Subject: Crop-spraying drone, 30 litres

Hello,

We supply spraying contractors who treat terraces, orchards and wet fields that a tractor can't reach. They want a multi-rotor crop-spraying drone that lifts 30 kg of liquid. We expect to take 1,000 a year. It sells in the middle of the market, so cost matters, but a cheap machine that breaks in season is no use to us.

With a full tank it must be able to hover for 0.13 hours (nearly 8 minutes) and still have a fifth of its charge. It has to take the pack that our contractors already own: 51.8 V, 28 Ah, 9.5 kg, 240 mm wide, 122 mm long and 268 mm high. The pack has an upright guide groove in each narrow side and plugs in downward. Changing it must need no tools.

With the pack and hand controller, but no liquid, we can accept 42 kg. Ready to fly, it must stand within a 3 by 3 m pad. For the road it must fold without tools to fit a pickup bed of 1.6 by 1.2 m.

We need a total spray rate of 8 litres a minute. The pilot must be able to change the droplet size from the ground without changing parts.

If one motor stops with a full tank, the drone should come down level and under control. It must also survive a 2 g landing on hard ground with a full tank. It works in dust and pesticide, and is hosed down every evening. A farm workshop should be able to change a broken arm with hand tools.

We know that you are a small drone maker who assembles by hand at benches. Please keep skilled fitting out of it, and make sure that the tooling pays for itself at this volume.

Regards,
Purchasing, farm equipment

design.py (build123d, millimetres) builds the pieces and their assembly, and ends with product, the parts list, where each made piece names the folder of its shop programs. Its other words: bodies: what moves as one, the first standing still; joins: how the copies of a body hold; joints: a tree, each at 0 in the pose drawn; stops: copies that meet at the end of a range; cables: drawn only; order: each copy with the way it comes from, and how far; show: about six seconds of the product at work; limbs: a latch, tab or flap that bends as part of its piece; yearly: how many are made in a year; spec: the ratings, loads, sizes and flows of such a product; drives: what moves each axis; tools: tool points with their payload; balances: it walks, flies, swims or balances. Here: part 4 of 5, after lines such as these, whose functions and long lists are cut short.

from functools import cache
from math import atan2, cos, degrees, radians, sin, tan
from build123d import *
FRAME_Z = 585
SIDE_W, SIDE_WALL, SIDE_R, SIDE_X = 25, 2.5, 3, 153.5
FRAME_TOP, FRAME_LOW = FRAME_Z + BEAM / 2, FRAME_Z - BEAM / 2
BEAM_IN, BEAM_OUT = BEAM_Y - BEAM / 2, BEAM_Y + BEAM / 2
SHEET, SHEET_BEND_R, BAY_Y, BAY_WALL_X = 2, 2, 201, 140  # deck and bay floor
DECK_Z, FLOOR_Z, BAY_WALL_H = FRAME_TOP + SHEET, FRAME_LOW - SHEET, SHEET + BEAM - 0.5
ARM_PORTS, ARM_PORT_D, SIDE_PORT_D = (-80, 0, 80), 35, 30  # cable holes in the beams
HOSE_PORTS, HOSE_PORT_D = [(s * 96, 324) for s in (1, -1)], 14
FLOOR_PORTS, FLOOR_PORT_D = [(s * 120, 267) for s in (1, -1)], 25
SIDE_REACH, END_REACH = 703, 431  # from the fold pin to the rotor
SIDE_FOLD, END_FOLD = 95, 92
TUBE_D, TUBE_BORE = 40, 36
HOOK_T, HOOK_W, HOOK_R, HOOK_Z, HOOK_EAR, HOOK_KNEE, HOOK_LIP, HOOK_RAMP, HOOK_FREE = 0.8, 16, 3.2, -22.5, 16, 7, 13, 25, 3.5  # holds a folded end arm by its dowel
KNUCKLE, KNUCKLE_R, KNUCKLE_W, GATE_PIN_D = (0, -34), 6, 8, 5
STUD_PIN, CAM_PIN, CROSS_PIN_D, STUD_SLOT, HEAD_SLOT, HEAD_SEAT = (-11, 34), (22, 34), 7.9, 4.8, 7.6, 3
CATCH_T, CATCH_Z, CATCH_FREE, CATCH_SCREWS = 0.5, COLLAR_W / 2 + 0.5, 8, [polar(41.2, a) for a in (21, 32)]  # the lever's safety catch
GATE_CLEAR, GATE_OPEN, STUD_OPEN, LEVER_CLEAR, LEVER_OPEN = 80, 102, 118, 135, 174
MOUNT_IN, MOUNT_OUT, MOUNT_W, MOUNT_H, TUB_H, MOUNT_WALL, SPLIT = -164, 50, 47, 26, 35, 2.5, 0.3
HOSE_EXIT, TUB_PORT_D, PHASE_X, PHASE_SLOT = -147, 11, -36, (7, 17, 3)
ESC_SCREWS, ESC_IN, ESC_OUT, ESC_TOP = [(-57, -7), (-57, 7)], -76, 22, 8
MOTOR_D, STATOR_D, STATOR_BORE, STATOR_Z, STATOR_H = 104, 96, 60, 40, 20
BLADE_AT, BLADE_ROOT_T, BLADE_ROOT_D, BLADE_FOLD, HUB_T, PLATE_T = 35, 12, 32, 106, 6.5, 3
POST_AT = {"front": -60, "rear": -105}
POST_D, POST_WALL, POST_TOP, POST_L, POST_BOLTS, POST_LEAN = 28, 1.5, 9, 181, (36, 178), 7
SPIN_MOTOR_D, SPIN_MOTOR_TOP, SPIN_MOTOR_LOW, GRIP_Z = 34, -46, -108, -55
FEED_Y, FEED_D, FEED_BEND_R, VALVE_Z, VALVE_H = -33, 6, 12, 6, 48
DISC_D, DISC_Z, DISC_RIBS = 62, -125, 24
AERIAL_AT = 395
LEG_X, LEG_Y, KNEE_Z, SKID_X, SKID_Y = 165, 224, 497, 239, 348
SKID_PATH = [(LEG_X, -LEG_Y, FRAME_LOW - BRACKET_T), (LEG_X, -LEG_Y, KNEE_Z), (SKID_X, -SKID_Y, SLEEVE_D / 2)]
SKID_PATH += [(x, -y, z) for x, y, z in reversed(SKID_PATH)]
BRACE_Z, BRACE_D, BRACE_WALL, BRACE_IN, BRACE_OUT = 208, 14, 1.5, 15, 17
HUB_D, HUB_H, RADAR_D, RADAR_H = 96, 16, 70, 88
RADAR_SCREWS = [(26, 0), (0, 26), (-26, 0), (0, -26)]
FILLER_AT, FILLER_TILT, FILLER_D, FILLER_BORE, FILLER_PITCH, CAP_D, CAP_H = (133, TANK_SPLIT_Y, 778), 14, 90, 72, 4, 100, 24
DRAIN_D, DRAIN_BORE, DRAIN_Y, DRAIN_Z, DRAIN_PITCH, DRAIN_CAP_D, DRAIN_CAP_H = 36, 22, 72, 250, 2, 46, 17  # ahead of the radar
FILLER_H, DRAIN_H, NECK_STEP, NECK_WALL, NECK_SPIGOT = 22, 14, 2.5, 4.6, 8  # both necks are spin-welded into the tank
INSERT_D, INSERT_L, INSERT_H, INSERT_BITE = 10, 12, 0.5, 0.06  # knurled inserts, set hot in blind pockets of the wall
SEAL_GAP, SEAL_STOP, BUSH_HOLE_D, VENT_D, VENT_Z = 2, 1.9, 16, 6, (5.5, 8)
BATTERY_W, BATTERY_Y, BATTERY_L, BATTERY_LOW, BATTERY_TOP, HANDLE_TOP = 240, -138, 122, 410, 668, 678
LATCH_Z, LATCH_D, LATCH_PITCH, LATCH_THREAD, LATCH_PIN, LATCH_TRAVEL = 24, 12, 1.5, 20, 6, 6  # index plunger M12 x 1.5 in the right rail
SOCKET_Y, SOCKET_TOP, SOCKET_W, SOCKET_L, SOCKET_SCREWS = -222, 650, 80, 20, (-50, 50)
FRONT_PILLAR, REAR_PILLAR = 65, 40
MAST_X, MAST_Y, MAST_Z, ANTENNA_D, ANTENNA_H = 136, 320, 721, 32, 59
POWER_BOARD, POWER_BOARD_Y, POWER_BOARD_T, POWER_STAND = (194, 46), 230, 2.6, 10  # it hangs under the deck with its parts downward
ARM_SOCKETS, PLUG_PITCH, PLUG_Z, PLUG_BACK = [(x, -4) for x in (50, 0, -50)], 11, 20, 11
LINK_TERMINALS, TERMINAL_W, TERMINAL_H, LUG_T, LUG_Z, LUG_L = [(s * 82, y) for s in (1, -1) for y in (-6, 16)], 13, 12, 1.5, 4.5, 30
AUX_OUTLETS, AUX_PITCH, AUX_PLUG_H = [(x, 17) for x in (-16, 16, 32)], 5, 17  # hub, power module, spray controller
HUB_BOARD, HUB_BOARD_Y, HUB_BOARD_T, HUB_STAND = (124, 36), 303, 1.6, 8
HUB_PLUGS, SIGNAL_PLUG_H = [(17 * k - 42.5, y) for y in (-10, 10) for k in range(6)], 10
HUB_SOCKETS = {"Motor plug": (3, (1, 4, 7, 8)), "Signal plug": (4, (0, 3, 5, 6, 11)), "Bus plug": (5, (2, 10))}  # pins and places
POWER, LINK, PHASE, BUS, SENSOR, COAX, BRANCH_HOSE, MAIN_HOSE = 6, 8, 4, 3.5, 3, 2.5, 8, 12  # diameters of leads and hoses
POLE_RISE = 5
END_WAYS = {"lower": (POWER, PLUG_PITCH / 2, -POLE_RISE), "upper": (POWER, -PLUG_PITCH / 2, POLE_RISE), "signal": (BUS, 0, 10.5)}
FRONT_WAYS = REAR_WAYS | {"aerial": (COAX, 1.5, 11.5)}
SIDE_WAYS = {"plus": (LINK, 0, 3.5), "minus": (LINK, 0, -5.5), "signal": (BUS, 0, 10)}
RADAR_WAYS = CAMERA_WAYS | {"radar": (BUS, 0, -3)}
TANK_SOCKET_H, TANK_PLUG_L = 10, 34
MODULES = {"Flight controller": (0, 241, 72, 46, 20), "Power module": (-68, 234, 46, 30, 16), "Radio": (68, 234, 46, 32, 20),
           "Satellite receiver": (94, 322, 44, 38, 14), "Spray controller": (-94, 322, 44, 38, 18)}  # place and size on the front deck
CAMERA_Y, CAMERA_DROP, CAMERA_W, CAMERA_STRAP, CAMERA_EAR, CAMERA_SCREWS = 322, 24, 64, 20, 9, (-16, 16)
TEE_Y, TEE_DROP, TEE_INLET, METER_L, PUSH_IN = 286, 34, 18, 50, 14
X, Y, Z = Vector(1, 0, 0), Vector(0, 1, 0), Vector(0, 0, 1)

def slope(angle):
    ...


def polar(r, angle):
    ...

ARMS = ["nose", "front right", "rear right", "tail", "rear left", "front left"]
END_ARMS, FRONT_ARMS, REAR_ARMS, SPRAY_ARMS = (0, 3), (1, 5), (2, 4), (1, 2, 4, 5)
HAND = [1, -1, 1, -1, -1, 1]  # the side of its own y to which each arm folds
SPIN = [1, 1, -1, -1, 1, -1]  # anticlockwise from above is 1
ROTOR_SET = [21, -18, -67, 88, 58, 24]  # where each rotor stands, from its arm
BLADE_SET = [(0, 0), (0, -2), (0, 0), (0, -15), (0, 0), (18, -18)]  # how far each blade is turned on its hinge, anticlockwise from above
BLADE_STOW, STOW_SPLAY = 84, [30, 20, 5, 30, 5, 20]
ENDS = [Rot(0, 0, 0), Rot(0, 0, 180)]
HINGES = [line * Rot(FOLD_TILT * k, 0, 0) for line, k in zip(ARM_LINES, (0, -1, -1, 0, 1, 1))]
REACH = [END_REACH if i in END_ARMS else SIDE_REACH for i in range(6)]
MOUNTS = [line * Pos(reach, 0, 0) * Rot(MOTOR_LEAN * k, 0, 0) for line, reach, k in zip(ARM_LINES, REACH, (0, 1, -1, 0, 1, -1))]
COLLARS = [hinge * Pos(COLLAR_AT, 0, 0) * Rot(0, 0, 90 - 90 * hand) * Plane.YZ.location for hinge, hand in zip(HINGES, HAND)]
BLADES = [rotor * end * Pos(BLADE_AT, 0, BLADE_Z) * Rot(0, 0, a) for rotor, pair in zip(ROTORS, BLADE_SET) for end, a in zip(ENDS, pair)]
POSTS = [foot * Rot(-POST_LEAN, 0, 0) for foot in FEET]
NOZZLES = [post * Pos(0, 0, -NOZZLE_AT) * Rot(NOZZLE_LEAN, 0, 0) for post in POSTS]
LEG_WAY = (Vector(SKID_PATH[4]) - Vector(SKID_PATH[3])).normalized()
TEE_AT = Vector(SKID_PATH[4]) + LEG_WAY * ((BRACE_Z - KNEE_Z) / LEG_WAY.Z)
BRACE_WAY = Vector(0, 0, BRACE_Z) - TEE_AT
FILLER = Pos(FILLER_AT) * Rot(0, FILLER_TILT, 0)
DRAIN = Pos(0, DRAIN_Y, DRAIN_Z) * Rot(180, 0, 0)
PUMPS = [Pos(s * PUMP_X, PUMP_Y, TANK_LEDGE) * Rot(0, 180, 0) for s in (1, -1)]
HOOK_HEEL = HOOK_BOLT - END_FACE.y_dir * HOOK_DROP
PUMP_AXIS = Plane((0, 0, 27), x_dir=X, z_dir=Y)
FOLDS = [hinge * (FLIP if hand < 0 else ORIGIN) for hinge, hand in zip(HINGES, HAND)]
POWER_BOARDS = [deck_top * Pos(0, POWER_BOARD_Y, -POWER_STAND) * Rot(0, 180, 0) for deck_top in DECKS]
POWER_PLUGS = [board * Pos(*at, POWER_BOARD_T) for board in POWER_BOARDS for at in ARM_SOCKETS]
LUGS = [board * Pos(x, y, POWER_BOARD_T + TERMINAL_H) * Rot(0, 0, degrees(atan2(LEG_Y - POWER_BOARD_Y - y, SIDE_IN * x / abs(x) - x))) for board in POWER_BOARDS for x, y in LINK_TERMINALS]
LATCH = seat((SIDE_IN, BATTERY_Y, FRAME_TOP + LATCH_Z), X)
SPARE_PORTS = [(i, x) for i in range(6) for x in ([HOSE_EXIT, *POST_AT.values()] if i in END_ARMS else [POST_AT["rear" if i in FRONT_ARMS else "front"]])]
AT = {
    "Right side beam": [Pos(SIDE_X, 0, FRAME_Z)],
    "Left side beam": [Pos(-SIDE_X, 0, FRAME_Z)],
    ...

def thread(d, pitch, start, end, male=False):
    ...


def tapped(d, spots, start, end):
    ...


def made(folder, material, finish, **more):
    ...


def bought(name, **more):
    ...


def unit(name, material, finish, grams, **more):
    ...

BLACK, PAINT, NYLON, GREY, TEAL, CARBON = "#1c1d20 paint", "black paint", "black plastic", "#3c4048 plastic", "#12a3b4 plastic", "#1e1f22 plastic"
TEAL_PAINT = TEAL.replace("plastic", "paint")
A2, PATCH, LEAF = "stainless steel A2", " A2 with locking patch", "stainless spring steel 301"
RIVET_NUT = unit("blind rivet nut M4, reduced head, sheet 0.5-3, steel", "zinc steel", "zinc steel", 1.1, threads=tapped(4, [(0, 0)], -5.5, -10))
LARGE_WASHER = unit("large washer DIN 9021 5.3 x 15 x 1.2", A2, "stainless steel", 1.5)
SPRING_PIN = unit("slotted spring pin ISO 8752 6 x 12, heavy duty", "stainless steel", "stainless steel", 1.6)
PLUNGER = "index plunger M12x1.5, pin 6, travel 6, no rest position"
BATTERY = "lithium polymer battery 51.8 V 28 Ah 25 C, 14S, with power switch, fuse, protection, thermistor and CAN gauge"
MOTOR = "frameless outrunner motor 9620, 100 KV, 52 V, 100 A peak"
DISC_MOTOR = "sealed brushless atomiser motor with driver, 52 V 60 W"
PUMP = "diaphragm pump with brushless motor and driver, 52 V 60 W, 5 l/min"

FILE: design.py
pieces = {
    "Right side beam": made("right_side_beam", "aluminium 6061-T6", BLACK),
    "Left side beam": made("left_side_beam", "aluminium 6061-T6", BLACK),
    "Crossbeam": made("crossbeam", "aluminium 6061-T6", BLACK),
    "Front deck": made("front_deck", "aluminium 5052-H32", BLACK),
    "Rear deck": made("rear_deck", "aluminium 5052-H32", BLACK),
    "Bay floor": made("bay_floor", "aluminium 5052-H32", BLACK),
    "Nut block": made("nut_block", "aluminium 6061-T6", "aluminium"),
    "Deck screw": bought("ISO7380 M5x12" + PATCH, material=A2),
    "Floor screw": bought("ISO7380 M5x12" + PATCH, material=A2),
    "Deck pin": SPRING_PIN,
    "Floor pin": SPRING_PIN,
    "Beam grommet": unit("split membrane grommet for a 35 mm hole, 3 leads", "rubber EPDM", "black rubber", 4),
    "Front arm grommet": unit("split membrane grommet for a 35 mm hole, 5 leads", "rubber EPDM", "black rubber", 4),
    "Rear arm grommet": unit("split membrane grommet for a 35 mm hole, 4 leads", "rubber EPDM", "black rubber", 4),
    "Side grommet": unit("split membrane grommet for a 30 mm hole, 3 leads", "rubber EPDM", "black rubber", 3),
    "Floor grommet": unit("split membrane grommet for a 25 mm hole, 3 leads", "rubber EPDM", "black rubber", 2),
    "Rear floor grommet": unit("split membrane grommet for a 25 mm hole, 2 leads", "rubber EPDM", "black rubber", 2),
    "Blind grommet": unit("rubber grommet, blind, 25 x 21, 2 mm panel", "rubber EPDM", "black rubber", 2),
    "Hose grommet": unit("rubber grommet 14 x 10, 3 mm panel", "rubber EPDM", "black rubber", 1),
    "Bay sealant": unit("neutral-cure silicone sealant, bay seams", "silicone", "black rubber", 5),
    "Bay hatch": made("bay_hatch", "aluminium 5052-H32", BLACK),
    "Hatch gasket": made("hatch_gasket", "foam", "black foam"),
    "Hatch standoff": bought("STANDOFF M3x4"),
    "Hatch screw": bought("ISO7380 M3x6" + PATCH, material=A2),
    "Side edging": unit("rubber edging for 2 mm sheet, 190 long", "rubber EPDM", "black rubber", 2),
    "Middle edging": unit("rubber edging for 2 mm sheet, 136 long", "rubber EPDM", "black rubber", 1.3),
    "Hose clip": unit("push-in clip for 12 mm hose, 6 mm hole", "PA6", NYLON, 1, flexible=True),
    "Side spacer": unit("round spacer 8 x 5.3 x 22.5", "aluminium", "aluminium", 1.7),
    "Beam spacer": unit("round spacer 10 x 6.4 x 57", "aluminium", "aluminium", 7),
    "Battery rail": made("battery_rail", "PA6-GF30", NYLON),
    "Rail screw": bought("ISO7380 M4x14" + PATCH, material=A2),
    "Rail rivet nut": RIVET_NUT,
    "Latch body": unit(PLUNGER, "zinc steel", "blackened steel", 16, threads=[thread(LATCH_D, LATCH_PITCH, (0, 0, -1), (0, 0, -LATCH_THREAD), True)]),
    "Latch plunger": unit(PLUNGER, "steel", NYLON, 16),
    "Clip rivet nut": RIVET_NUT,
    "Arm clip": made("arm_clip", "TPU", NYLON),
    "Clip screw": bought("ISO7380 M4x16" + PATCH, material=A2),
    "Right socket": made("right_socket", "aluminium A380", PAINT),
    "Left socket": made("left_socket", "aluminium A380", PAINT),
    "Nose socket": made("nose_socket", "aluminium A380", PAINT),
    "Tail socket": made("tail_socket", "aluminium A380", PAINT),
    "Socket bolt": bought("ISO4762 M6x75", material=A2, finish="blackened steel"),
    "Socket nut": bought("ISO7040 M6", material=A2),
    "Arm root": made("arm_root", "aluminium 7075-T6", "#34363a paint"),
    "Root dowel": bought("ISO2338 4x8", material=A2),
    "Fold catch": made("fold_catch", LEAF, "blackened steel", flexible=True),
    "Fold pin": made("fold_pin", "alloy steel 42CrMo4", "zinc steel"),
    "Fold washer": LARGE_WASHER,
    "Fold screw": bought("ISO7380 M5x8" + PATCH, material=A2),
    "Fold spacer": unit("self-adhesive nylon washer 11 x 17 x 1.6", "PA6", "white plastic", 0.25),
    "Collar back": made("collar_back", "aluminium A380", TEAL_PAINT),
    "Collar screw": bought("ISO4762 M3x16" + PATCH, material=A2, finish="blackened steel"),
    "Collar gate": made("collar_gate", "aluminium A380", TEAL_PAINT),
    "Gate pin": unit("half-length taper grooved pin ISO 8745 5 x 20", "stainless steel", "stainless steel", 3.1),
    "Anchor pin": made("anchor_pin", "stainless steel 420", "stainless steel"),
    "Cam pin": made("cam_pin", "stainless steel 420", "stainless steel"),
    "Lock stud": bought("ISO4762 M4x40" + PATCH, material=A2),
    "Lock set screw": bought("ISO4026 M3x8" + PATCH, material=A2),
    "Lock lever": made("lock_lever", "PA6-GF30", TEAL),
    "Lock catch": made("lock_catch", LEAF, "blackened steel", flexible=True),
    "Catch screw": bought("TAPPING 2.9x9.5", material=A2, finish="blackened steel"),
    "End tube": unit("carbon fibre tube 40 x 36, 315 long, drilled", "carbon fibre", CARBON, 117),
    "Front tube": unit("carbon fibre tube 40 x 36, 587 long, drilled, slotted for hose and aerial", "carbon fibre", CARBON, 216),
    "Rear tube": unit("carbon fibre tube 40 x 36, 587 long, drilled, slotted for hose and lead", "carbon fibre", CARBON, 216),
    "Whip aerial": unit("2.4 GHz whip aerial with clip for 40 mm tube", "plastic", NYLON, 25),
    "Mount top": made("mount_top", "aluminium A380", PAINT),
    "Mount tub": made("mount_tub", "PA6-GF30", NYLON),
    "Speed controller": unit("potted FOC speed controller, 52 V, 120 A, 150 A peak, CAN", "aluminium", "dark grey paint", 140,
                             threads=tapped(3, ESC_SCREWS, MOUNT_H - MOUNT_WALL, MOUNT_H - MOUNT_WALL - 8)),
    "Motor base": made("motor_base", "aluminium A380", PAINT),
    "Stator": unit(MOTOR, "electrical steel", "copper", 520),
    "Mount screw": bought("ISO4762 M4x14" + PATCH, material=A2),
    "Mount sealant": unit("neutral-cure silicone sealant, mount seams", "silicone", "black rubber", 0.3),
    "Tub plug": unit("rubber grommet, blind, 11 x 7, 2.5 mm panel", "rubber EPDM", "black rubber", 0.6),
    "Tub screw": bought("TAPPING 3.5x9.5", material=A2, finish="blackened steel"),  # in the holes of the post that an end arm lacks
    "Controller screw": bought("ISO7380 M3x8" + PATCH, material=A2),
    "Motor screw": bought("ISO4762 M4x10" + PATCH, material=A2),
    "Phase grommet": unit("oval rubber grommet 7 x 17", "rubber EPDM", "black rubber", 0.5),
    "Lamp lens": made("lamp_lens", "PC", "white plastic"),
    "Lamp module": unit("potted LED module 36 mm, 12 V 1 W", "aluminium", "white paint", 5),
    "Bearing spring": unit("wave spring washer for bearing 6001, 27.6 x 23 x 0.3, 40 N", "spring steel", "bright steel", 0.43, flexible=True),
    "Bearing spacer": unit("round spacer 16 x 12.2 x 16", "aluminium", "aluminium", 3.6),
    "Bearing outer ring": bought("BEARING 6001"),  # 6001-2RS C3, stainless and sealed
    "Bearing inner ring": bought("BEARING 6001"),
    "Motor bell": made("motor_bell", "aluminium A380", PAINT),
    "Magnet ring": unit(MOTOR, "steel", PAINT, 185),
    "Motor shaft": made("motor_shaft", "stainless steel 420", "stainless steel"),
    "Circlip": unit("shaft circlip DIN 471 12 x 1", "spring steel", "blackened steel", 0.5, flexible=True),
    "Blade hub": made("blade_hub", "aluminium A380", PAINT),
    "Blade plate": made("blade_plate", "aluminium 6061-T6", BLACK),
    "Hub screw": bought("ISO4762 M4x30" + PATCH, material=A2, finish="blackened steel"),
    "Blade pin": made("blade_pin", "stainless steel 420", "stainless steel"),
    "Blade bolt": bought("ISO7380 M5x8" + PATCH, material=A2),
    "Blade washer": unit("nylon thrust washer 8.2 x 20 x 0.8", "PA6", NYLON, 0.24),
    "Blade spring": unit("wave spring washer 8 x 18 x 0.25, 1.5 free, 100 N", "stainless spring steel 301", "stainless steel", 0.4, flexible=True),
    "Blade bush": unit("knurled bush for moulding in, 8 x 11 x 12", "brass", "brass", 4.5),
    "Blade heart": made("blade_heart", "PA6-GF30", NYLON),
    "Blade CCW": made("blade_ccw", "PA6-GF30", GREY),
    "Blade CW": made("blade_cw", "PA6-GF30", GREY),
    "Post foot": made("post_foot", "PA6-GF30", NYLON),
    "Foot screw": bought("TAPPING 3.5x13", material=A2, finish="blackened steel"),
    "Nozzle post": made("nozzle_post", "aluminium 6061-T6", BLACK),
    "Post bolt": bought("ISO7380 M4x35", material=A2),
    "Post nut": bought("ISO10511 M4", material=A2, finish="blackened steel"),
    "Right nozzle shell": made("right_nozzle_shell", "PA6-GF30", NYLON),
    "Left nozzle shell": made("left_nozzle_shell", "PA6-GF30", NYLON),
    "Feed pipe": made("feed_pipe", "stainless steel 316", "blackened steel"),
    "Disc motor": unit(DISC_MOTOR, "aluminium", BLACK, 135),
    "Disc motor shaft": unit(DISC_MOTOR, "stainless steel", "stainless steel", 14, threads=tapped(3, [(0, 0)], DISC_Z + 3, DISC_Z + 11)),
    "Motor O-ring": bought("ORING 34x2", material="rubber FKM"),
    "Feed bush": unit("rubber bush 24 x 5 x 10", "rubber EPDM", "black rubber", 5),
    "Neck bolt": bought("ISO7380 M4x45", material=A2),
    "Neck nut": bought("ISO10511 M4", material=A2, finish="blackened steel"),
    "Ear screw": bought("ISO4762 M3x12", material=A2, finish="blackened steel"),
    "Ear nut": bought("ISO10511 M3", material=A2, finish="blackened steel"),
    "Check valve": unit("push-in check valve, 8 mm hose to 6 mm pipe, opens at 0.5 bar", "acetal (POM)", "white plastic", 13),
    "Spray disc": made("spray_disc", "acetal (POM)", NYLON),
    "Disc screw": bought("ISO7380 M3x8" + PATCH, material=A2),
    "Leg bracket": made("leg_bracket", "PA6-GF30", NYLON),
    "Bracket bolt": bought("ISO7380 M5x40", material=A2),
    "Bracket nut": bought("ISO7040 M5", material=A2),
    "Skid": made("skid", "aluminium 6061-T6", BLACK),
    "Skid sleeve": unit("rubber hose 24 x 32, 185 long", "rubber EPDM", "black rubber", 65),
    "Leg bolt": bought("ISO7380 M5x45", material=A2),
    "Leg nut": bought("ISO7040 M5", material=A2, finish="blackened steel"),
    "Tee half A": made("tee_half_a", "PA6-GF30", NYLON),
    "Tee half B": made("tee_half_b", "PA6-GF30", NYLON),
    "Tee bolt": bought("ISO4762 M4x14", material=A2, finish="blackened steel"),
    "Tee nut": bought("ISO10511 M4", material=A2, finish="blackened steel"),
    "Brace": made("brace", "aluminium 6061-T6", BLACK),
    "Brace hub": made("brace_hub", "PA6-GF30", NYLON),
    "Radar": unit("all-round obstacle and terrain radar 24 GHz, 18 to 60 V 12 W, CAN", "plastic", NYLON, 380, threads=tapped(4, RADAR_SCREWS, 0, -11)),
    "Radar screw": bought("ISO4762 M4x40" + PATCH, material=A2),
    "Radar grommet": unit("split membrane grommet for a 12 mm hole, 1 lead", "rubber EPDM", "black rubber", 0.7),
    "Tank": made("tank", "HDPE", "white plastic"),
    "Tank insert": unit("knurled heat-set insert M5, blind, 10 x 12.5", "stainless steel", "stainless steel", 6, threads=tapped(5, [(0, 0)], INSERT_H, 1.5 - INSERT_L)),
    "Tank pad": unit("self-adhesive rubber strip 12 x 3 x 190", "rubber EPDM", "black rubber", 8),
    "Tank mount": unit("rubber bush 14.5 x 8 x 25", "rubber EPDM", "black rubber", 3.3),
    "Tank sleeve": unit("round spacer 8 x 5.3 x 29", "aluminium", "aluminium", 2.2),
    "Tank washer": LARGE_WASHER,
    "Tank screw": bought("ISO7380 M5x40" + PATCH, material=A2),
    "Filler neck": made("filler_neck", "HDPE", "white plastic", threads=[thread(FILLER_D, FILLER_PITCH, (0, 0, -FILLER_PITCH - 1.4), (0, 0, 2 - FILLER_H), True)]),
    "Drain neck": made("drain_neck", "HDPE", "white plastic", threads=[thread(DRAIN_D, DRAIN_PITCH, (0, 0, -DRAIN_PITCH - 1.4), (0, 0, 2 - DRAIN_H), True)]),
    "Strainer": made("strainer", "PP", "white plastic"),
    "Filler seal": bought("ORING 77x2.5", material="rubber FKM"),  # 55 Shore A, so that a hand can squeeze it
    "Filler cap": made("filler_cap", "PP", GREY, threads=[thread(FILLER_D, FILLER_PITCH, (0, 0, 3 - CAP_H), (0, 0, -FILLER_PITCH - 2.5))]),
    "Vent valve": unit("duckbill vent valve for a 6 mm hole", "rubber FKM", "black rubber", 0.4),
    "Drain seal": bought("ORING 23x2.5", material="rubber FKM"),
    "Drain cap": made("drain_cap", "PP", NYLON, threads=[thread(DRAIN_D, DRAIN_PITCH, (0, 0, 3 - DRAIN_CAP_H), (0, 0, -DRAIN_PITCH - 2.5))]),
    "Tank bush": unit("tank sealing bush for a 16 mm hole", "rubber FKM", "black rubber", 2),
    "Tank outlet": unit("tank elbow, barbed stem to 12 mm push-in socket", "PP", NYLON, 8),
    "Level switch": unit("optical level switch with barbed stem, 5 V", "PP", NYLON, 18),
    "Pump": unit(PUMP, "PP", NYLON, 270),
    "Pump rotor": unit(PUMP, "stainless steel", "stainless steel", 110),
    "Pump screw": bought("ISO4762 M5x12" + PATCH, material=A2),
    "Flow meter": unit("turbine flow meter 0.3 to 6 l/min, 5 V, 12 mm push-in stem and socket", "acetal (POM)", "white plastic", 45),
    "Hose tee": unit("push-in manifold 12 to 2 x 8 mm with M4 insert", "acetal (POM)", NYLON, 14, threads=tapped(4, [(0, 0)], 0, -10)),
    "Hose tee screw": bought("ISO7380 M4x10" + PATCH, material=A2),
    "Front cover": made("front_cover", "ASA", TEAL),
    "Rear cover": made("rear_cover", "ASA", TEAL),
    "Front gasket": made("front_gasket", "foam", "black foam"),
    "Rear gasket": made("rear_gasket", "foam", "black foam"),
    "Front grille": made("front_grille", "ASA", GREY),
    "Front membrane": unit("self-adhesive vent membrane 33 x 81", "PET", NYLON, 0.4),
    "Rear grille": made("rear_grille", "ASA", GREY),
    "Rear membrane": unit("self-adhesive vent membrane 39 x 59", "PET", NYLON, 0.4),
    "Tail panel": made("tail_panel", "ASA", NYLON),
    "Deck stud": bought("STUD M4x10"),
    "Front pillar": unit("hexagon standoff M4 x 65, female-female, 7 across flats", "aluminium", "aluminium", 7,
                         threads=tapped(4, [(0, 0)], 0, 10) + tapped(4, [(0, 0)], FRONT_PILLAR, FRONT_PILLAR - 10)),
    "Rear pillar": unit("hexagon standoff M4 x 40, female-female, 7 across flats", "aluminium", "aluminium", 4,
                         threads=tapped(4, [(0, 0)], 0, 10) + tapped(4, [(0, 0)], REAR_PILLAR, REAR_PILLAR - 10)),
    "Cover washer": bought("NYLON M4", finish=NYLON),  # seals the screw's well
    "Cover screw": bought("ISO7380 M4x10" + PATCH, material=A2, finish="blackened steel"),
    "Satellite antenna": unit("helical RTK antenna with M12 stud", "plastic", NYLON, 35, threads=[thread(12, 1, (0, 0, 0), (0, 0, -11), True)]),
    "Antenna nut": bought("ISO4035 M12x1"),
    "Battery": unit(BATTERY, "plastic", "#77787a plastic", 9479),
    "Battery contact": unit(BATTERY, "phosphor bronze", "tin", 3, flexible=True),
    "Battery socket": unit("blade socket for a board, three blades a pole and data, 450 A, 600 A for a minute", "plastic", NYLON, 170,
                           threads=tapped(4, [(x, 0) for x in SOCKET_SCREWS], -SHEET, 0.5 - POWER_STAND)),
    "Battery socket bolt": bought("ISO7380 M4x8" + PATCH, material=A2),
    "Socket washer": bought("NYLON M4", finish=NYLON),  # seals the screw's hole
    "Socket gasket": made("socket_gasket", "foam", "black foam"),
    "Power board": made("power_board", "FR4", "green plastic"),
    "Power standoff": bought("STANDOFF M3x10"),
    "Power board screw": bought("ISO7380 M3x8" + PATCH, material=A2),
    "Power socket": unit("keyed two-pole board connector, upright, 90 A, 150 A peak", "PA6", "yellow plastic", 10),
    "Power plug": unit("keyed two-pole cable plug, angled, 90 A, 150 A peak", "PA6", "yellow plastic", 12),
    "Power terminal": unit("solder-in screw terminal M6, 160 A", "brass", "tin", 15, threads=tapped(6, [(0, 0)], TERMINAL_H, 1)),
    "Link lug": unit("insulated ring lug 16 mm2, M6", "copper", "tin", 8),
    "Lug screw": bought("ISO7380 M6x10" + PATCH, material=A2),
    "Tank socket": unit("sealed circular panel connector M24, 20 pins, 5 A", "PA6", NYLON, 14, threads=[thread(24, 1.5, (0, 0, a), (0, 0, b), True) for a, b in ((0, TANK_SOCKET_H), (-3, -12))]),
    "Tank socket nut": unit("panel nut M24 x 1.5", "PA6", NYLON, 1.5, threads=[thread(24, 1.5, (0, 0, 0), (0, 0, 4))]),
    "Tank plug": unit("sealed circular cable plug M24, 20 pins, 5 A", "PA6", NYLON, 18, threads=[thread(24, 1.5, (0, 0, -3), (0, 0, -12))]),
    "Hub board": made("hub_board", "FR4", "green plastic"),
    "Hub standoff": bought("STANDOFF M3x8"),
    "Hub board screw": bought("ISO7380 M3x6" + PATCH, material=A2),
    "Signal plug": unit("JST XH 4-pin header with its plug", "PA6", "white plastic", 1),
    "Bus plug": unit("JST XH 5-pin header with its plug", "PA6", "white plastic", 1.2),
    "Motor plug": unit("JST XH 3-pin header with its plug", "PA6", "white plastic", 0.8),
    "Supply plug": unit("XT30 board connector with its plug, 15 A", "PA6", "yellow plastic", 2),
    "Flight controller": unit("flight controller with inertial sensors, barometer, compass and two isolated CAN ports, 5 V", "aluminium", BLACK, 90),
    "Power module": unit("power module 60 V to 5 V 5 A", "aluminium", BLACK, 40),
    "Radio": unit("control and video radio 2.4 GHz, two camera inputs, 5 V", "aluminium", BLACK, 60),
    "Satellite receiver": unit("two-antenna RTK receiver, 5 V", "aluminium", BLACK, 35),
    "Spray controller": unit("spray controller for two pumps, 60 V 10 A", "aluminium", BLACK, 45),
    "Camera bracket": made("camera_bracket", "aluminium 5052-H32", BLACK),
    "Camera rivet nut": RIVET_NUT,
    "Camera bracket screw": bought("ISO7380 M4x14" + PATCH, material=A2),
    "Camera": unit("camera with two lamps, 18 to 60 V 6 W", "aluminium", PAINT, 80,
                   threads=[thread(4, 0.7, (s * CAMERA_W / 2, 0, 0), (s * (CAMERA_W / 2 - 8), 0, 0)) for s in (1, -1)]),
    "Camera screw": bought("ISO7380 M4x8" + PATCH, material=A2),
    "Hand controller": unit("hand controller with screen", "plastic", "#2c3648 plastic", 650, prop=True),
}


def of(name, share=0, shares=1):
    """The names of a piece's copies, or of one share of them."""
    count = len(AT[name]) // shares
    return [f"{name}-{share * count + k + 1}" for k in range(count)]


def place_of(copy):
    name, _, number = copy.rpartition("-")
    return AT[name][int(number) - 1]


def point(place, at=(0, 0, 0)):
    return [round(v, 4) for v in (place * Pos(*at)).position]


def way(place, along=Z):
    return [round(v, 6) for v in (place * Pos(along)).position - place.position]


def tube_of(i):
    name, arms = next(pair for pair in (("End tube", END_ARMS), ("Front tube", FRONT_ARMS), ("Rear tube", REAR_ARMS)) if i in pair[1])
    return f"{name}-{arms.index(i) + 1}"


def blades_of(i):
    return of("Blade CCW" if SPIN[i] > 0 else "Blade CW", SPIN[:i].count(SPIN[i]), 3)


def hinge(name, parent, moves, place, at=(0, 0, 0), axis=Z, **more):
    return {"name": name, "type": "hinge", "on": parent, "moves": moves, "at": point(place, at), "axis": way(place, axis), **more}


def leaf(name, copy, box, root, axis, angle):
    return {"name": name, "of": copy, "box": box, "at": point(place_of(copy), root), "axis": way(place_of(copy), axis), "range": [0, angle]}


def unlocked(i):
    return {f"{ARMS[i]} lever": LEVER_CLEAR, f"{ARMS[i]} stud": STUD_OPEN, f"{ARMS[i]} gate": GATE_CLEAR} | ({f"{ARMS[i]} fold catch": HOOK_FREE} if i in END_ARMS else {})


def stowed(i):
    """The rotor across its arm, with both blades laid back along it."""
    turn = (90 + HAND[i] * STOW_SPLAY[i] - ROTOR_SET[i]) * SPIN[i]
    return {f"{ARMS[i]} rotor": turn, f"{ARMS[i]} blade 1": BLADE_STOW - BLADE_SET[i][0], f"{ARMS[i]} blade 2": -BLADE_STOW - BLADE_SET[i][1]}


def before_fold(i):
    """A front arm folds over the rear arm of its side, and the end arms follow the left pair."""
    first = {1: 2, 5: 4, 0: 5, 3: 5}.get(i)
    return {**({**before_fold(first), f"{ARMS[first]} fold": SIDE_FOLD} if first else {}), **unlocked(i), **stowed(i)}


SOCKETS = ["Nose socket-1", "Right socket-1", "Right socket-2", "Tail socket-1", "Left socket-1", "Left socket-2"]
ON_ARM = ["Arm root", "Mount top", "Mount tub", "Mount screw", "Speed controller", "Controller screw", "Motor base", "Motor screw", "Stator", "Bearing outer ring", "Lamp lens", "Lamp module",
          "Phase grommet", "Bearing spring", "Root dowel", "Fold spacer", "Mount sealant"]
ON_POST = ["Post foot", "Foot screw", "Nozzle post", "Post bolt", "Post nut", "Right nozzle shell", "Left nozzle shell", "Neck bolt", "Neck nut", "Ear screw", "Ear nut", "Feed pipe", "Check valve", "Disc motor",
           "Motor O-ring", "Feed bush"]
ON_ROTOR = ["Motor bell", "Magnet ring", "Motor shaft", "Bearing inner ring", "Bearing spacer", "Circlip", "Blade hub", "Blade plate", "Hub screw", "Blade pin", "Blade bolt", "Blade washer",
            "Blade spring"]
bodies, joints, limbs, stops, joins, drives = {"frame": ["Crossbeam-1"]}, [], [], [], [], []


def join(first, second, how):
    """Joins each copy of one piece to the copy of the other that carries it."""
    joins.extend([copy, host, how] for k, host in enumerate(of(second)) for copy in of(first, k, len(AT[second])))


for i, arm in enumerate(ARMS):
    n, fold = i + 1, END_FOLD if i in END_ARMS else SIDE_FOLD
    bodies[f"{arm} arm"] = [tube_of(i), *(copy for name in ON_ARM for copy in of(name, i, 6))]
    bodies[f"{arm} rotor"] = [copy for name in ON_ROTOR for copy in of(name, i, 6)]
    bodies[f"{arm} gate"] = [f"Collar gate-{n}", f"Gate pin-{n}"]
    bodies[f"{arm} stud"] = [f"Lock stud-{n}", f"Anchor pin-{n}", f"Cam pin-{n}", f"Lock set screw-{n}"]
    bodies[f"{arm} lever"] = [f"Lock lever-{n}", f"Lock catch-{n}", *of("Catch screw", i, 6)]
    joints += [
        hinge(f"{arm} fold", "frame", f"{arm} arm", FOLDS[i], range=[0, fold], after=before_fold(i),
              holds_by=[f"Collar gate-{n}", f"Arm root-{n}"]),  # folded, a side arm is held by the arm clip instead, and an end arm by its fold catch
        hinge(f"{arm} rotor", f"{arm} arm", f"{arm} rotor", MOUNTS[i], (0, 0, STATOR_Z), Z * SPIN[i]),
        hinge(f"{arm} gate", "frame", f"{arm} gate", COLLARS[i], KNUCKLE, -Z, range=[0, GATE_OPEN], after={f"{arm} lever": LEVER_CLEAR, f"{arm} stud": STUD_OPEN},
              holds_by=[f"Lock lever-{n}", f"Collar gate-{n}"]),
        hinge(f"{arm} stud", "frame", f"{arm} stud", COLLARS[i], STUD_PIN, range=[0, STUD_OPEN], after={f"{arm} lever": LEVER_CLEAR},
              holds_by="hand"),  # the stud also turns in its two pins, by a key, to set the lock
        hinge(f"{arm} lever", f"{arm} stud", f"{arm} lever", COLLARS[i], CAM_PIN, range=[0, LEVER_OPEN], after={f"{arm} catch": CATCH_FREE},
              holds_by=[f"Lock catch-{n}", f"Collar gate-{n}"])]
    limbs.append(leaf(f"{arm} catch", f"Lock catch-{n}", [[20, -30, -1], [60, 10, 2]], (40, 10, 0), -X, CATCH_FREE))
    stops += [{"joint": f"{arm} fold", "at": 0, "between": [f"Arm root-{n}", SOCKETS[i]]}, {"joint": f"{arm} lever", "at": 0, "between": [f"Lock lever-{n}", f"Collar gate-{n}"]}]
    for k, blade in enumerate(blades_of(i)):
        name, trail = f"{arm} blade {k + 1}", BLADE_SET[i][k]
        bush, heart = (f"Blade {piece}-{2 * i + k + 1}" for piece in ("bush", "heart"))
        bodies[name] = [blade, heart, bush]
        joins += [[*pair, "overmould"] for pair in ((heart, bush), (blade, heart), (blade, bush))]
        joints.append(hinge(name, f"{arm} rotor", name, BLADES[2 * i + k], range=[-BLADE_FOLD - trail, BLADE_FOLD - trail], holds_by=[of("Blade washer", 2 * i + k, 12)[1], blade]))
    joins += [[tube_of(i), f"Arm root-{n}", "glue"], [f"Mount top-{n}", tube_of(i), "clamp"], [f"Mount tub-{n}", tube_of(i), "clamp"]]
    joins.append([of("Bearing outer ring", i, 6)[0], f"Motor base-{n}", "glue"])  # retaining compound
    # 0.095 N m per ampere in the windings: 41 A hovering with a full tank, 95 A at most
    drives.append({"joint": f"{arm} rotor", "by": [f"Stator-{n}", f"Magnet ring-{n}"], "rated": 4, "peak": 9, "speed": 4500 * 6})

for k, i in enumerate(SPRAY_ARMS):
    name, n = f"{ARMS[i]} disc", k + 1
    bodies[f"{ARMS[i]} arm"] += [copy for piece in ON_POST for copy in of(piece, k, 4)]
    bodies[name] = [f"Disc motor shaft-{n}", f"Spray disc-{n}", f"Disc screw-{n}"]
    joints.append(hinge(name, f"{ARMS[i]} arm", name, NOZZLES[k], (0, 0, SPIN_MOTOR_LOW), -Z))
    drives.append({"joint": name, "by": [f"Disc motor-{n}", f"Disc motor shaft-{n}"], "rated": 0.04, "peak": 0.1, "speed": 12000 * 6})

for k, name in enumerate(("front pump", "rear pump")):
    bodies[name] = [f"Pump rotor-{2 - k}"]
    joints.append(hinge(name, "frame", name, PUMPS[1 - k] * PUMP_AXIS.location))
    drives.append({"joint": name, "by": [f"Pump-{2 - k}", f"Pump rotor-{2 - k}"], "rated": 0.13, "peak": 0.3, "speed": 3500 * 6})

for copy, (i, _) in zip(of("Tub plug"), SPARE_PORTS):
    bodies[f"{ARMS[i]} arm"].append(copy)
    joins.append([copy, f"Mount tub-{i + 1}", "snap"])

for k, i in enumerate(END_ARMS):
    bodies[f"{ARMS[i]} arm"] += of("Tub screw", k, 2)
    root = HOOK_HEEL.X + 6
    limbs.append(leaf(f"{ARMS[i]} fold catch", f"Fold catch-{k + 1}", [[root, -HOOK_W, -35], [25, HOOK_W, -20]], (root, 0, HOOK_Z), Y, HOOK_FREE))

for k, i in enumerate(FRONT_ARMS):
    bodies[f"{ARMS[i]} arm"].append(f"Whip aerial-{k + 1}")
    joins.append([f"Whip aerial-{k + 1}", tube_of(i), "clamp"])  # its band is drawn as a closed ring, without the buckle

bodies |= {"filler cap": ["Filler cap-1", "Vent valve-1"], "drain cap": ["Drain cap-1"], "battery": ["Battery-1", *of("Battery contact")], "battery latch": ["Latch plunger-1"],
           "hand controller": ["Hand controller-1"]}
joints += [
    {"name": "filler cap", "type": "screw", "on": "frame", "moves": "filler cap", "at": point(FILLER), "axis": way(FILLER), "pitch": FILLER_PITCH, "range": [0, 1440], "comes_out": True},
    {"name": "drain cap", "type": "screw", "on": "frame", "moves": "drain cap", "at": point(DRAIN), "axis": way(DRAIN), "pitch": DRAIN_PITCH, "range": [0, 1800], "comes_out": True},
    {"name": "battery", "type": "slide", "on": "frame", "moves": "battery", "at": [0, BATTERY_Y, FRAME_TOP], "axis": [0, 0, 1], "range": [0, 280], "comes_out": True,
     "after": {"battery latch": LATCH_TRAVEL}, "holds_by": ["Latch plunger-1", "Battery-1"]},
    {"name": "battery latch", "type": "slide", "on": "frame", "moves": "battery latch", "at": point(LATCH), "axis": way(LATCH), "range": [0, LATCH_TRAVEL]},
    {"name": "hand controller", "type": "slide", "on": "battery", "moves": "hand controller", "at": point(AT["Hand controller"][0]), "axis": [0, 0, 1], "range": [0, 300], "loose": True}]
stops.append({"joint": "battery", "at": 0, "between": ["Battery-1", "Battery rail-1"]})

for pair in [("Root dowel", "Arm root"), ("Fold spacer", "Arm root"), ("Stator", "Motor base"), ("Magnet ring", "Motor bell"), ("Lamp module", "Lamp lens"), ("Lamp lens", "Mount top"), ("Front grille", "Front cover"), ("Rear grille", "Rear cover"),
             ("Tail panel", "Rear cover"), ("Front gasket", "Front deck"), ("Rear gasket", "Rear deck"), ("Front membrane", "Front grille"), ("Rear membrane", "Rear grille"),
             ("Hatch gasket", "Bay hatch"), ("Socket gasket", "Battery socket"), ("Bay sealant", "Bay floor"), ("Mount sealant", "Mount top")]:
    join(*pair, "glue")
joins += [[socket, f"Crossbeam-{1 + (i in (2, 3, 4))}", "glue"] for i, socket in enumerate(SOCKETS)]  # tongues and saddles are bedded in epoxy on masked faces
joins += [[copy, host, "press"] for k, end in enumerate(("Front", "Rear")) for name, host in (("Deck pin", f"{end} deck-1"), ("Floor pin", f"Bay floor-{k + 1}")) for copy in of(name, k, 2)]
for name in MODULES:
    join(name, "Front deck", "glue")  # each stands on a damping pad of double-sided foam tape, and peels off
for pair in [("Blade pin", "Blade hub"), ("Bearing inner ring", "Motor shaft"), ("Motor shaft", "Motor bell"), ("Gate pin", "Collar gate"), ("Skid sleeve", "Skid"), ("Feed bush", "Feed pipe"),
             ("Hatch standoff", "Bay floor"), ("Phase grommet", "Mount top"), ("Vent valve", "Filler cap")]:
    join(*pair, "press")
joins += [[copy, bush, "press"] for copy, bush in zip(of("Tank outlet") + of("Level switch"), of("Tank bush"))]
join("Check valve", "Feed pipe", "press")  # a push-in socket with collet and O-ring, which lets go by hand
join("Flow meter", "Pump", "press")  # a push-in socket with collet and O-ring, which lets go by hand
join("Power plug", "Power socket", "press")  # its sprung contacts grip, and it is pulled by hand
join("Filler neck", "Tank", "weld")  # spin-welded
join("Drain neck", "Tank", "weld")
join("Tank insert", "Tank", "press")
join("Camera rivet nut", "Crossbeam", "crimp")
joins += [[copy, f"{side} side beam-1", "crimp"] for k, side in enumerate(("Right", "Left")) for copy in of("Rail rivet nut", k, 2) + of("Clip rivet nut", k, 2)]
joins += [[copy, f"{side} side beam-1", how] for k, side in enumerate(("Right", "Left")) for name, how in (("Tank pad", "glue"), ("Tank mount", "press")) for copy in of(name, k, 2)]
for pair in [("Hose clip", "Right side beam"), ("Beam grommet", "Crossbeam"), ("Hose grommet", "Crossbeam"), ("Tank bush", "Tank")]:
    join(*pair, "snap")
for name, host in [("Front arm grommet", "Crossbeam-1"), ("Rear arm grommet", "Crossbeam-2"), ("Floor grommet", "Bay floor-1"), ("Rear floor grommet", "Bay floor-2"),
                   ("Blind grommet", "Bay floor-2"), ("Radar grommet", "Brace hub-2")]:
    joins += [[copy, host, "snap"] for copy in of(name)]
joins += [[copy, f"{'Right' if place_of(copy).position.X > 0 else 'Left'} side beam-1", "snap"] for copy in of("Side grommet")]
joins += [[copy, host, "press"] for k, host in enumerate(("Front deck-1", "Rear deck-1")) for name in ("Hub standoff", "Power standoff", "Deck stud", "Side edging", "Middle edging") for copy in of(name, k, 2)]
join("Power socket", "Power board", "solder")
join("Power terminal", "Power board", "solder")
joins.append(["Battery socket-1", "Power board-2", "solder"])
for name in HUB_SOCKETS:
    join(name, "Hub board", "solder")  # the header is soldered; the lead's plug, which pulls out, is drawn in one with it
joins += [[copy, board, "solder"] for copy, board in zip(of("Supply plug"), sorted(of("Power board") * len(AUX_OUTLETS)) + of("Hub board"))]  # likewise
join("Strainer", "Filler neck", "rests")


def put(names, along=Z, travel=40):
    """Steps that bring copies in along one of their own axes; those that come the same way go together."""
    batches = {}
    for copy in names:
        batches.setdefault(tuple(way(place_of(copy), along)), []).append(copy)
    return [{"put": batch, "from": list(direction), "travel": travel} for direction, batch in batches.items()]


def fit(*names, share=0, shares=1, along=Z, travel=40):
    return [step for name in names for step in put(of(name, share, shares), along, travel)]


def group(name, steps, direction, travel):
    return [{"group": name, "steps": [{"put": steps[0]["put"]}, *steps[1:]]}, {"put": [f"@{name}"], "from": list(direction), "travel": travel}]


def motor_steps(i):
    """Each bearing is pressed on by its inner ring, while its outer ring slides."""
    mine, up = dict(share=i, shares=6), way(MOUNTS[i])
    lower, upper = zip(of("Bearing outer ring", i, 6), of("Bearing inner ring", i, 6))
    bell = fit("Motor bell", "Motor shaft", **mine, travel=50) + put(upper, -Z) + fit("Bearing spacer", "Magnet ring", **mine, along=-Z)
    steps = fit("Motor base", "Stator", "Bearing spring", **mine) + group(f"{ARMS[i]} bell", bell, up, 50) + put(lower, -Z) + fit("Circlip", **mine, along=-Z)
    return group(f"{ARMS[i]} motor", steps, up, 40)


def nozzle_steps(k):
    mine = dict(share=k, shares=4)
    motor = put(of("Disc motor", k, 4) + of("Disc motor shaft", k, 4)) + fit("Motor O-ring", **mine)
    pipe, side = fit("Feed pipe", "Feed bush", **mine, travel=90), way(NOZZLES[k], X)
    head = (fit("Left nozzle shell", **mine) + group(f"disc motor {k + 1}", motor, side, 40) + group(f"feed pipe {k + 1}", pipe, side, 40) + fit("Nozzle post", "Right nozzle shell", **mine, along=X)
            + fit("Neck bolt", "Neck nut", "Ear screw", "Ear nut", **mine, travel=50) + fit("Check valve", **mine) + fit("Spray disc", **mine, along=-Z) + fit("Disc screw", **mine))
    return fit("Post foot", **mine, along=-Z) + fit("Foot screw", **mine) + group(f"nozzle {k + 1}", head, way(POSTS[k], -Z), 50) + fit("Post bolt", "Post nut", **mine)


def arm_steps(i):
    mine, arm = dict(share=i, shares=6), ARMS[i]
    tube = put([tube_of(i)]) + (fit("Whip aerial", share=FRONT_ARMS.index(i), shares=2, along=X, travel=240) if i in FRONT_ARMS else []) + fit("Arm root", **mine, along=-X, travel=60)
    upper, lower = of("Fold spacer", i, 6)
    tube += fit("Root dowel", **mine, along=-Z) + put([upper]) + put([lower], -Z)
    tub = fit("Mount tub", **mine) + put([copy for copy in of("Tub plug") if copy in bodies[f"{arm} arm"]], -Z) + put([copy for copy in of("Tub screw") if copy in bodies[f"{arm} arm"]])
    steps = (fit("Mount top", **mine) + motor_steps(i) + fit("Motor screw", **mine) + fit("Phase grommet", "Speed controller", **mine, along=-Z) + fit("Controller screw", **mine)
             + group(f"{arm} lamp", fit("Lamp lens", "Lamp module", **mine, along=-Z), way(MOUNTS[i], -Z), 50) + group(f"{arm} tube", tube, way(MOUNTS[i], -Z), 50)
             + group(f"{arm} tub", tub, way(MOUNTS[i], -Z), 40) + fit("Mount screw", **mine) + [{"put": of("Mount sealant", i, 6), "in_place": "poured"}]
             + (nozzle_steps(SPRAY_ARMS.index(i)) if i in SPRAY_ARMS else []))
    lever = fit("Lock lever", "Lock catch", "Catch screw", "Cam pin", "Lock stud", **mine, travel=50)
    collar = (fit("Collar back", **mine, along=-X) + fit("Collar screw", "Anchor pin", **mine) + fit("Collar gate", **mine, along=X) + fit("Gate pin", **mine)
              + group(f"{arm} lever", lever, way(COLLARS[i], X), 50) + fit("Lock set screw", **mine))
    return group(f"{arm} arm", steps, way(HINGES[i], X), 100) + fit("Fold pin", **mine, travel=70) + fit("Fold washer", "Fold screw", **mine) + collar


def propeller_steps(i):
    """Washers and blades are threaded on the hub's two pins."""
    mine, washers = dict(share=i, shares=6), of("Blade washer", i, 6)
    blades = []
    for name in (f"{ARMS[i]} blade {k}" for k in (1, 2)):
        blades += group(name, [step for copy in reversed(bodies[name]) for step in put([copy])], way(MOUNTS[i]), 40)
    steps = fit("Blade hub", "Blade pin", **mine, along=-Z) + put(washers[::2]) + blades + put(washers[1::2]) + fit("Blade spring", "Blade plate", "Blade bolt", **mine)
    return group(f"{ARMS[i]} propeller", steps, way(MOUNTS[i]), 40) + fit("Hub screw", **mine)


def beam_steps(k):
    mine = dict(share=k, shares=2)
    sockets = [{"put": [f"Right socket-{k + 1}"], "from": [1, 0, 0], "travel": 70}, {"put": [f"Left socket-{2 - k}"], "from": [-1, 0, 0], "travel": 70}]
    steps = fit("Crossbeam", "Camera rivet nut", **mine) + fit("Hose grommet", **mine, along=-Z) + fit("Beam spacer", **mine, travel=70) + sockets
    steps += put([SOCKETS[3 * k]], X) + fit("Fold catch", **mine, along=X) + fit("Socket bolt", "Socket nut", **mine, travel=90)
    return group(f"crossbeam {k + 1}", steps, way(ENDS[k], Y), 60)


def bay_steps(k):
    mine, end, supply = dict(share=k, shares=2), ("Front", "Rear")[k], of("Supply plug")
    board = fit("Power board", "Power socket", "Power terminal", **mine) + put(supply[3 * k:3 * k + 3]) + (fit("Battery socket", "Socket gasket", travel=70) if k else [])
    hub = fit("Hub board", *HUB_SOCKETS, **mine) + put([supply[6 + k]])
    ports = fit("Rear floor grommet", "Blind grommet", along=-Z) if k else fit("Floor grommet", "Tank socket", along=-Z) + fit("Tank socket nut")
    floor = fit("Bay floor", "Hatch standoff", "Hose tee", **mine, along=-Z) + fit("Hose tee screw", **mine) + ports
    top = (fit(f"{end} deck") + fit("Hub standoff", "Power standoff", "Deck stud", **mine, along=-Z) + fit("Side edging", "Middle edging", **mine)
           + group(f"power board {k + 1}", board, -Z, 80) + fit("Power board screw", **mine) + (fit("Socket washer", "Battery socket bolt") if k else []))
    return (group(f"deck {k + 1}", top, Z, 60) + fit("Deck pin", "Deck screw", **mine) + group(f"bay floor {k + 1}", floor, -Z, 120) + fit("Floor pin", "Floor screw", **mine)
            + [{"put": of("Bay sealant", k, 2), "in_place": "poured"}] + group(f"hub board {k + 1}", hub, Z, 40) + fit("Hub board screw", **mine) + fit(f"{end} pillar", f"{end} gasket")
            + fit("Camera bracket", **mine, along=-Z) + fit("Camera bracket screw", **mine) + fit("Camera", **mine, along=-Z) + fit("Camera screw", **mine))

def wiring_steps(k):
    """With the arms on, their leads are sealed and plugged, and the link cables screwed on, through the hatch."""
    mine, down = dict(share=k, shares=2), [0, 0, -80]
    seals = [{"put": [copy], "path": [way(ENDS[k], (0, -24, 0)), [-place_of(copy).position.X / 4, 0, -5], down]} for copy in of("Beam grommet", k, 2) + of(("Front", "Rear")[k] + " arm grommet")]
    lugs = [{"put": [copy], "path": [[0, 0, -12], way(ENDS[k], (0, 10, 0)), [-place_of(copy).position.X / 3, 0, 0], down]} for copy in of("Link lug", k, 2)]
    return seals + lugs + fit("Lug screw", "Power plug", **mine, travel=70) + group(f"hatch {k + 1}", fit("Bay hatch", "Hatch gasket", **mine), -Z, 10) + fit("Hatch screw", **mine)


def skid_steps(k):
    sleeves = [{"put": [copy], "along": f"Skid-{k + 1}"} for copy in of("Skid sleeve", k, 2)]
    return group(f"skid {k + 1}", put([f"Skid-{k + 1}"]) + sleeves, -Z, 60)


def tank_steps():
    """The tank goes in and out with its pumps: lifted, drawn back into the battery's room, and lifted again."""
    steps = fit("Tank", "Tank insert", "Filler neck", "Drain neck", "Tank bush", "Tank outlet", "Level switch", "Drain seal", "Drain cap")
    for n in (1, 2):
        steps += group(f"pump {n}", put([f"Pump-{n}", f"Pump rotor-{n}"]) + put([f"Flow meter-{n}"]), Y, 120)
    return [{"group": "tank", "steps": steps + fit("Pump screw")}, {"put": ["@tank"], "path": [[0, 0, 45], [0, -44, 0], [0, 0, 480]]},
            *fit("Tank sleeve", "Tank washer", "Tank screw", travel=50), *fit("Tank plug", along=-Z)]


order = [
    {"put": ["Right side beam-1", "Left side beam-1"]}, *fit("Side grommet", along=-Z), *fit("Side spacer", "Rail rivet nut", "Clip rivet nut"), *fit("Nut block", along=Y),
    *fit("Leg bracket", "Arm clip", along=X), *fit("Bracket bolt", "Bracket nut", "Clip screw", travel=50),
    *fit("Battery rail", along=-X), *fit("Rail screw"), *put(["Latch body-1", "Latch plunger-1"]), *fit("Tank mount", "Tank pad"),
    *beam_steps(0), *beam_steps(1), *bay_steps(0), *bay_steps(1), *fit("Hose clip", along=-Z), *fit(*MODULES),
    *skid_steps(0), *skid_steps(1), *fit("Leg bolt", "Leg nut", travel=50),
    *(step for i in range(6) for step in arm_steps(i)), *wiring_steps(0), *wiring_steps(1),
    *tank_steps(),
    *group("braces", put(["Brace hub-1"]) + [{"put": of("Brace"), "from": [0, 0, 1], "travel": 30}] + put(["Brace hub-2"]) + fit("Radar grommet") + fit("Radar", along=-Z) + fit("Radar screw", travel=50), -Z, 240),
    *fit("Tee half A"), *fit("Tee half B", along=-Z), *fit("Tee bolt", "Tee nut"),
    *group("front cover", fit("Front cover", "Front grille", "Satellite antenna") + fit("Antenna nut", travel=110) + fit("Front membrane", along=-Z, travel=90), Z, 130),
    *group("rear cover", fit("Rear cover", "Rear grille") + fit("Tail panel", along=-Y) + fit("Rear membrane", along=-Z, travel=90), Z, 130), *fit("Cover washer", "Cover screw"),
    *(step for i in range(6) for step in propeller_steps(i)),
    *fit("Strainer", "Filler seal", travel=80), *group("cap", fit("Filler cap", "Vent valve"), way(FILLER), 80),
    {"put": bodies["battery"], "from": [0, 0, 1], "travel": 340, "aside": {"Latch plunger-1": [LATCH_TRAVEL, 0, 0]}}, *fit("Hand controller", travel=120)]


# Leads and hoses

BEND, RED, DARK, CLEAR = 3.3, "red rubber", "black rubber", "#e4e6e2 plastic"
# Where each one lies in an arm's tube at the motor's end. Toward the root the bundle turns to the side to which the arm folds
LANES = {"hose": (0, -10), "first pole": (7.5, -8.5), "second pole": (-7.5, -8.5), "signal": (6.2, -14.2), "disc": (-6.2, -14.2), "aerial": (0, -16)}
TWIST_FROM, TWIST_STEP, FOLD_LOOP = 90, 50, 36
LEVELS = [DECK_Z + 32 + 3.8 * k for k in range(4)]  # heights at which leads cross the decks
cables = []


def held(body, place, *spots):
    return [(body, (place * Pos(*at)).position) for at in spots]


def fixed(*spots, end=0):
    return held("frame", ENDS[end], *spots)


def lay(d, finish, corners):
    """Lays a lead from corner to corner, with every corner rounded to the smallest bend that it bears."""
    ways = [(b - a).normalized() for (_, a), (_, b) in zip(corners, corners[1:])]
    through = [(*corners[0], ways[0])]
    for (body, at), before, after in zip(corners[1:], ways, ways[1:]):
        angle, r = before.get_angle(after), BEND * d
        if angle < 5:
            through.append((body, at, (before + after).normalized()))
            continue
        inward, steps = (after - before * after.dot(before)).normalized(), int(angle / 31) + 1
        centre = at - before * r * slope(angle / 2) + inward * r
        for c, s in (polar(1, angle * k / steps) for k in range(steps + 1)):
            through.append((body, centre + (before * s - inward * c) * r, before * c + inward * s))
    through.append((*corners[-1], ways[-1]))
    cables.append({"d": d, "finish": finish, "through": [[body, [round(v, 3) for v in at], [round(v, 4) for v in along]] for body, at, along in through]})


def lane(i, name):
    """From the crossbeam, past the fold pin with a free length for folding, into the tube."""
    side = Plane(MOUNTS[i]).to_local_coords(MOUNTS[i].position + Plane(FOLDS[i]).y_dir)
    twist = degrees(atan2(side.Y, -side.Z))
    stations = [(-FOLD_LOOP - 8, 1), (-FOLD_LOOP, 1), (FOLD_LOOP, 1), *((TWIST_FROM + k * TWIST_STEP, 1 - k / 3) for k in range(4))]
    return [held("frame" if x < 0 else f"{ARMS[i]} arm", MOUNTS[i] * Pos(x - REACH[i], 0, 0) * Rot(twist * share, 0, 0), (0, *LANES[name]))[0] for x, share in stations]


def over(start, level, end):
    """Up from a socket, across the deck and down."""
    return [start, (*start[:2], LEVELS[level]), (*end[:2], LEVELS[level]), end]


def hub_plug(row, k, side=1):
    x, y = HUB_PLUGS[6 * row + k]
    return side * x, HUB_BOARD_Y + y, FRAME_TOP + HUB_STAND + HUB_BOARD_T + SIGNAL_PLUG_H


def on_module(name, u=0, v=0):
    x, y, _, _, height = MODULES[name]
    return x + u, y + v, DECK_Z + height


def arm_leads(i):
    end, arm, mount = int(i in (2, 3, 4)), f"{ARMS[i]} arm", MOUNTS[i]
    s = (0, 1, -1)[i % 3]  # the arm's side, seen from its own bay
    port, plug = s * ARM_PORTS[2], POWER_PLUGS[3 * end + s + 1]
    lower, upper = sorted(("first pole", "second pole"), key=lambda name: lane(i, name)[0][1].Z)
    for name, pole, z in ((lower, s or 1, FRAME_Z - POLE_RISE), (upper, -(s or 1), FRAME_Z + POLE_RISE)):
        x, run = pole * PLUG_PITCH / 2, lane(i, name)
        lay(POWER, RED if pole > 0 else DARK, held("frame", plug, (-x, PLUG_BACK, PLUG_Z), (-x, PLUG_BACK + 10, PLUG_Z)) + fixed((port + x, BEAM_IN - 12, z), (port + x, BEAM_IN + 19, z), end=end)
            + run + held(arm, mount, (ESC_IN, *LANES[name])))

    def to_beam(start, level, name, y):
        _, x, z = (FRONT_WAYS if s else END_WAYS)[name]
        return fixed(*over(start, level, (port + s * x, y, FRAME_Z + z)), (port + s * x, BEAM_IN + 14, FRAME_Z + z), end=end)

    start = to_beam(hub_plug(0, 4, s), 1, "signal", 271) if s else to_beam(hub_plug(1, 2), 0, "signal", 273)
    lay(BUS, DARK, start + lane(i, "signal") + held(arm, mount, (-135, *LANES["signal"]), (-115, 0, -12.5), (-95, 0, -7), (ESC_IN, 0, -7)))
    for y in (-5, 0, 5):
        lay(PHASE, DARK, held(arm, mount, (PHASE_X, y, ESC_TOP), (PHASE_X, y, STATOR_Z - 4.4)))
    for y, finish in ((1, RED), (-1, DARK)):
        lay(1.5, finish, held(arm, mount, (ESC_OUT - 24, y, 6), (MOUNT_OUT - 6.6, y, 6)))
    if i in FRONT_ARMS:
        x = AERIAL_AT - SIDE_REACH
        lay(COAX, DARK, to_beam(on_module("Radio", 16 * s, 2 - 8 * s), 3 - (s > 0), "aerial", 271) + lane(i, "aerial") + held(arm, mount, (x - 5, *LANES["aerial"]), (x, 0, -TUBE_D / 2)))
    if i in SPRAY_ARMS:
        k, x = SPRAY_ARMS.index(i), POST_AT["front" if i in FRONT_ARMS else "rear"]
        lay(BUS, DARK, to_beam(hub_plug(0, 5, s), 0, "disc", 267) + lane(i, "disc") + held(arm, mount, (-140, *LANES["disc"]), (-120, 0, -14.5), (x, 0, -14.5), (x, 0, -TUB_H - 4))
            + held(arm, POSTS[k], (5, 0, 6 - POST_BOLTS[0]), (5, 0, -50), (0, 6, 10 - POST_BOLTS[1])) + held(arm, NOZZLES[k], (0, 6, -4), (0, 6, SPIN_MOTOR_TOP)))
        low, run, (px, py) = FLOOR_Z - TEE_DROP, lane(i, "hose"), HOSE_PORTS[s < 0]
        lay(BRANCH_HOSE, CLEAR, fixed((s * 12, TEE_Y, low), (s * 42, TEE_Y, low), (px, py, low), (px, py, run[0][1].Z), end=end) + run
            + held(arm, mount, (HOSE_EXIT, *LANES["hose"]), (HOSE_EXIT, 0, -60)) + held(arm, NOZZLES[k], (0, FEED_Y, VALVE_Z + VALVE_H + 22), (0, FEED_Y, VALVE_Z + VALVE_H - 14)))


def floor_way(name, z):
    return (*(a + b for a, b in zip(FLOOR_PORTS[0], RADAR_WAYS[name][1:])), z)


def frame_leads():
    def to_side_beam(x, y):
        z = FRAME_Z + SIDE_WAYS["signal"][2]
        return (x, y, z), (x, LEG_Y, z), ((SIDE_X - 2) * x / abs(x), LEG_Y, z)

    def from_deck(start, level, x):
        down, *on_to_beam = to_side_beam(x, 268)
        return *over(start, level, down), *on_to_beam

    def to_camera(name, z):
        return floor_way(name, z), (22, CAMERA_Y - 28, z), (22, CAMERA_Y - 14, z)

    for lug, (finish, y, z, lie) in zip(LUGS, [(RED, 5.4, 3.8, 4), (DARK, -5.5, -11, -5)] * 2):
        x = (SIDE_X + 5) * lug.position.X / abs(lug.position.X)
        half = held("frame", lug, (LUG_L, 0, LUG_Z), (LUG_L + 6, 0, LUG_Z)) + fixed((x, LEG_Y + y, FRAME_Z + z), (x, LEG_Y - 60, FRAME_Z + lie))
        lay(LINK, finish, half + fixed(*((at.X, -at.Y, at.Z) for _, at in reversed(half))))
    lay(BUS, DARK, fixed(*from_deck(hub_plug(1, 4), 2, 106)) + fixed(*from_deck(hub_plug(1, 4), 3, -106), end=1)[::-1])

    inlet = tuple(Vector(hub_plug(1, 3)) + Z * (AUX_PLUG_H - SIGNAL_PLUG_H))
    for end, k, start, level, x in [(0, 0, inlet, 2, 16), (1, 0, inlet, 2, 16), (0, 1, on_module("Power module"), 2, -15), (0, 2, on_module("Spray controller", 17, -14), 2, -22)]:
        outlet = held("frame", POWER_BOARDS[end] * Pos(*AUX_OUTLETS[k], POWER_BOARD_T + AUX_PLUG_H), (0, 0, 13), (0, 0, 0))
        lay(BUS, RED, fixed(*over(start, level, (x, 272, outlet[0][1].Z)), end=end) + outlet)
    z = DECK_Z - SHEET - SEAL_GAP - 2
    lay(BUS, DARK, fixed(*over(hub_plug(1, 1), 0, (-16, 276, z)), (-16, SOCKET_L / 2 + 6 - SOCKET_Y, z), end=1))

    for end in (0, 1):
        down, *rest = to_camera("camera", FLOOR_Z - 16)
        lay(BUS, DARK, fixed(*over(hub_plug(1, 5), 1, down), *rest, end=end))
    down, *rest = video = to_camera("video", FLOOR_Z - 22)
    lay(COAX, DARK, fixed(*over(on_module("Radio", 4, 8), 0, down), *rest))
    lay(COAX, DARK, fixed(*from_deck(on_module("Radio", -10, -8), 3, -104)) + fixed(*to_side_beam(*down[:2])[::-1], *video, end=1))

    # The radar's lead is tied along the front right leg and its brace; the ties are left out
    hub, inside, brace = Vector(0, 0, BRACE_Z), Vector(-15.5, 0, 0), BRACE_WAY.normalized()
    lay(BUS, DARK, fixed(*over(hub_plug(0, 3), 3, floor_way("radar", KNEE_Z + 25)), Vector(SKID_PATH[4]) + LEG_WAY * -25 + inside, TEE_AT + LEG_WAY * 52 + inside,
                         TEE_AT + brace * 50 + Z * 28, TEE_AT + brace * 80 + Z * 9.5, hub - brace * 72 + Z * 9.5, hub - brace * 50 + Z * 29, hub + Z * 29, hub - Z * HUB_H))

    for start, level, end in [(hub_plug(0, 2), 0, on_module("Flight controller", -8.5, 12)), (hub_plug(1, 0), 0, on_module("Spray controller", 17, -6)),
                              (on_module("Satellite receiver", -17, -12), 0, on_module("Flight controller", 24, 12))]:
        lay(BUS, DARK, fixed(*over(start, level, end)))
    for name in ("Power module", "Radio"):
        x, y, w = MODULES[name][:3]
        s = x / abs(x)
        lay(BUS, DARK, fixed((x - s * w / 2, y, DECK_Z + 8), (s * MODULES["Flight controller"][2] / 2, y, DECK_Z + 8)))
    for s in (1, -1):
        x, y, z = on_module("Satellite receiver", 17 * s, 14)
        level = LEVELS[3] + 4
        lay(COAX, DARK, fixed((s * MAST_X, MAST_Y, MAST_Z - 11), (s * MAST_X, MAST_Y, level), *([(-x - 20, y, level)] if s < 0 else []), (x, y, level), (x, y, z)))
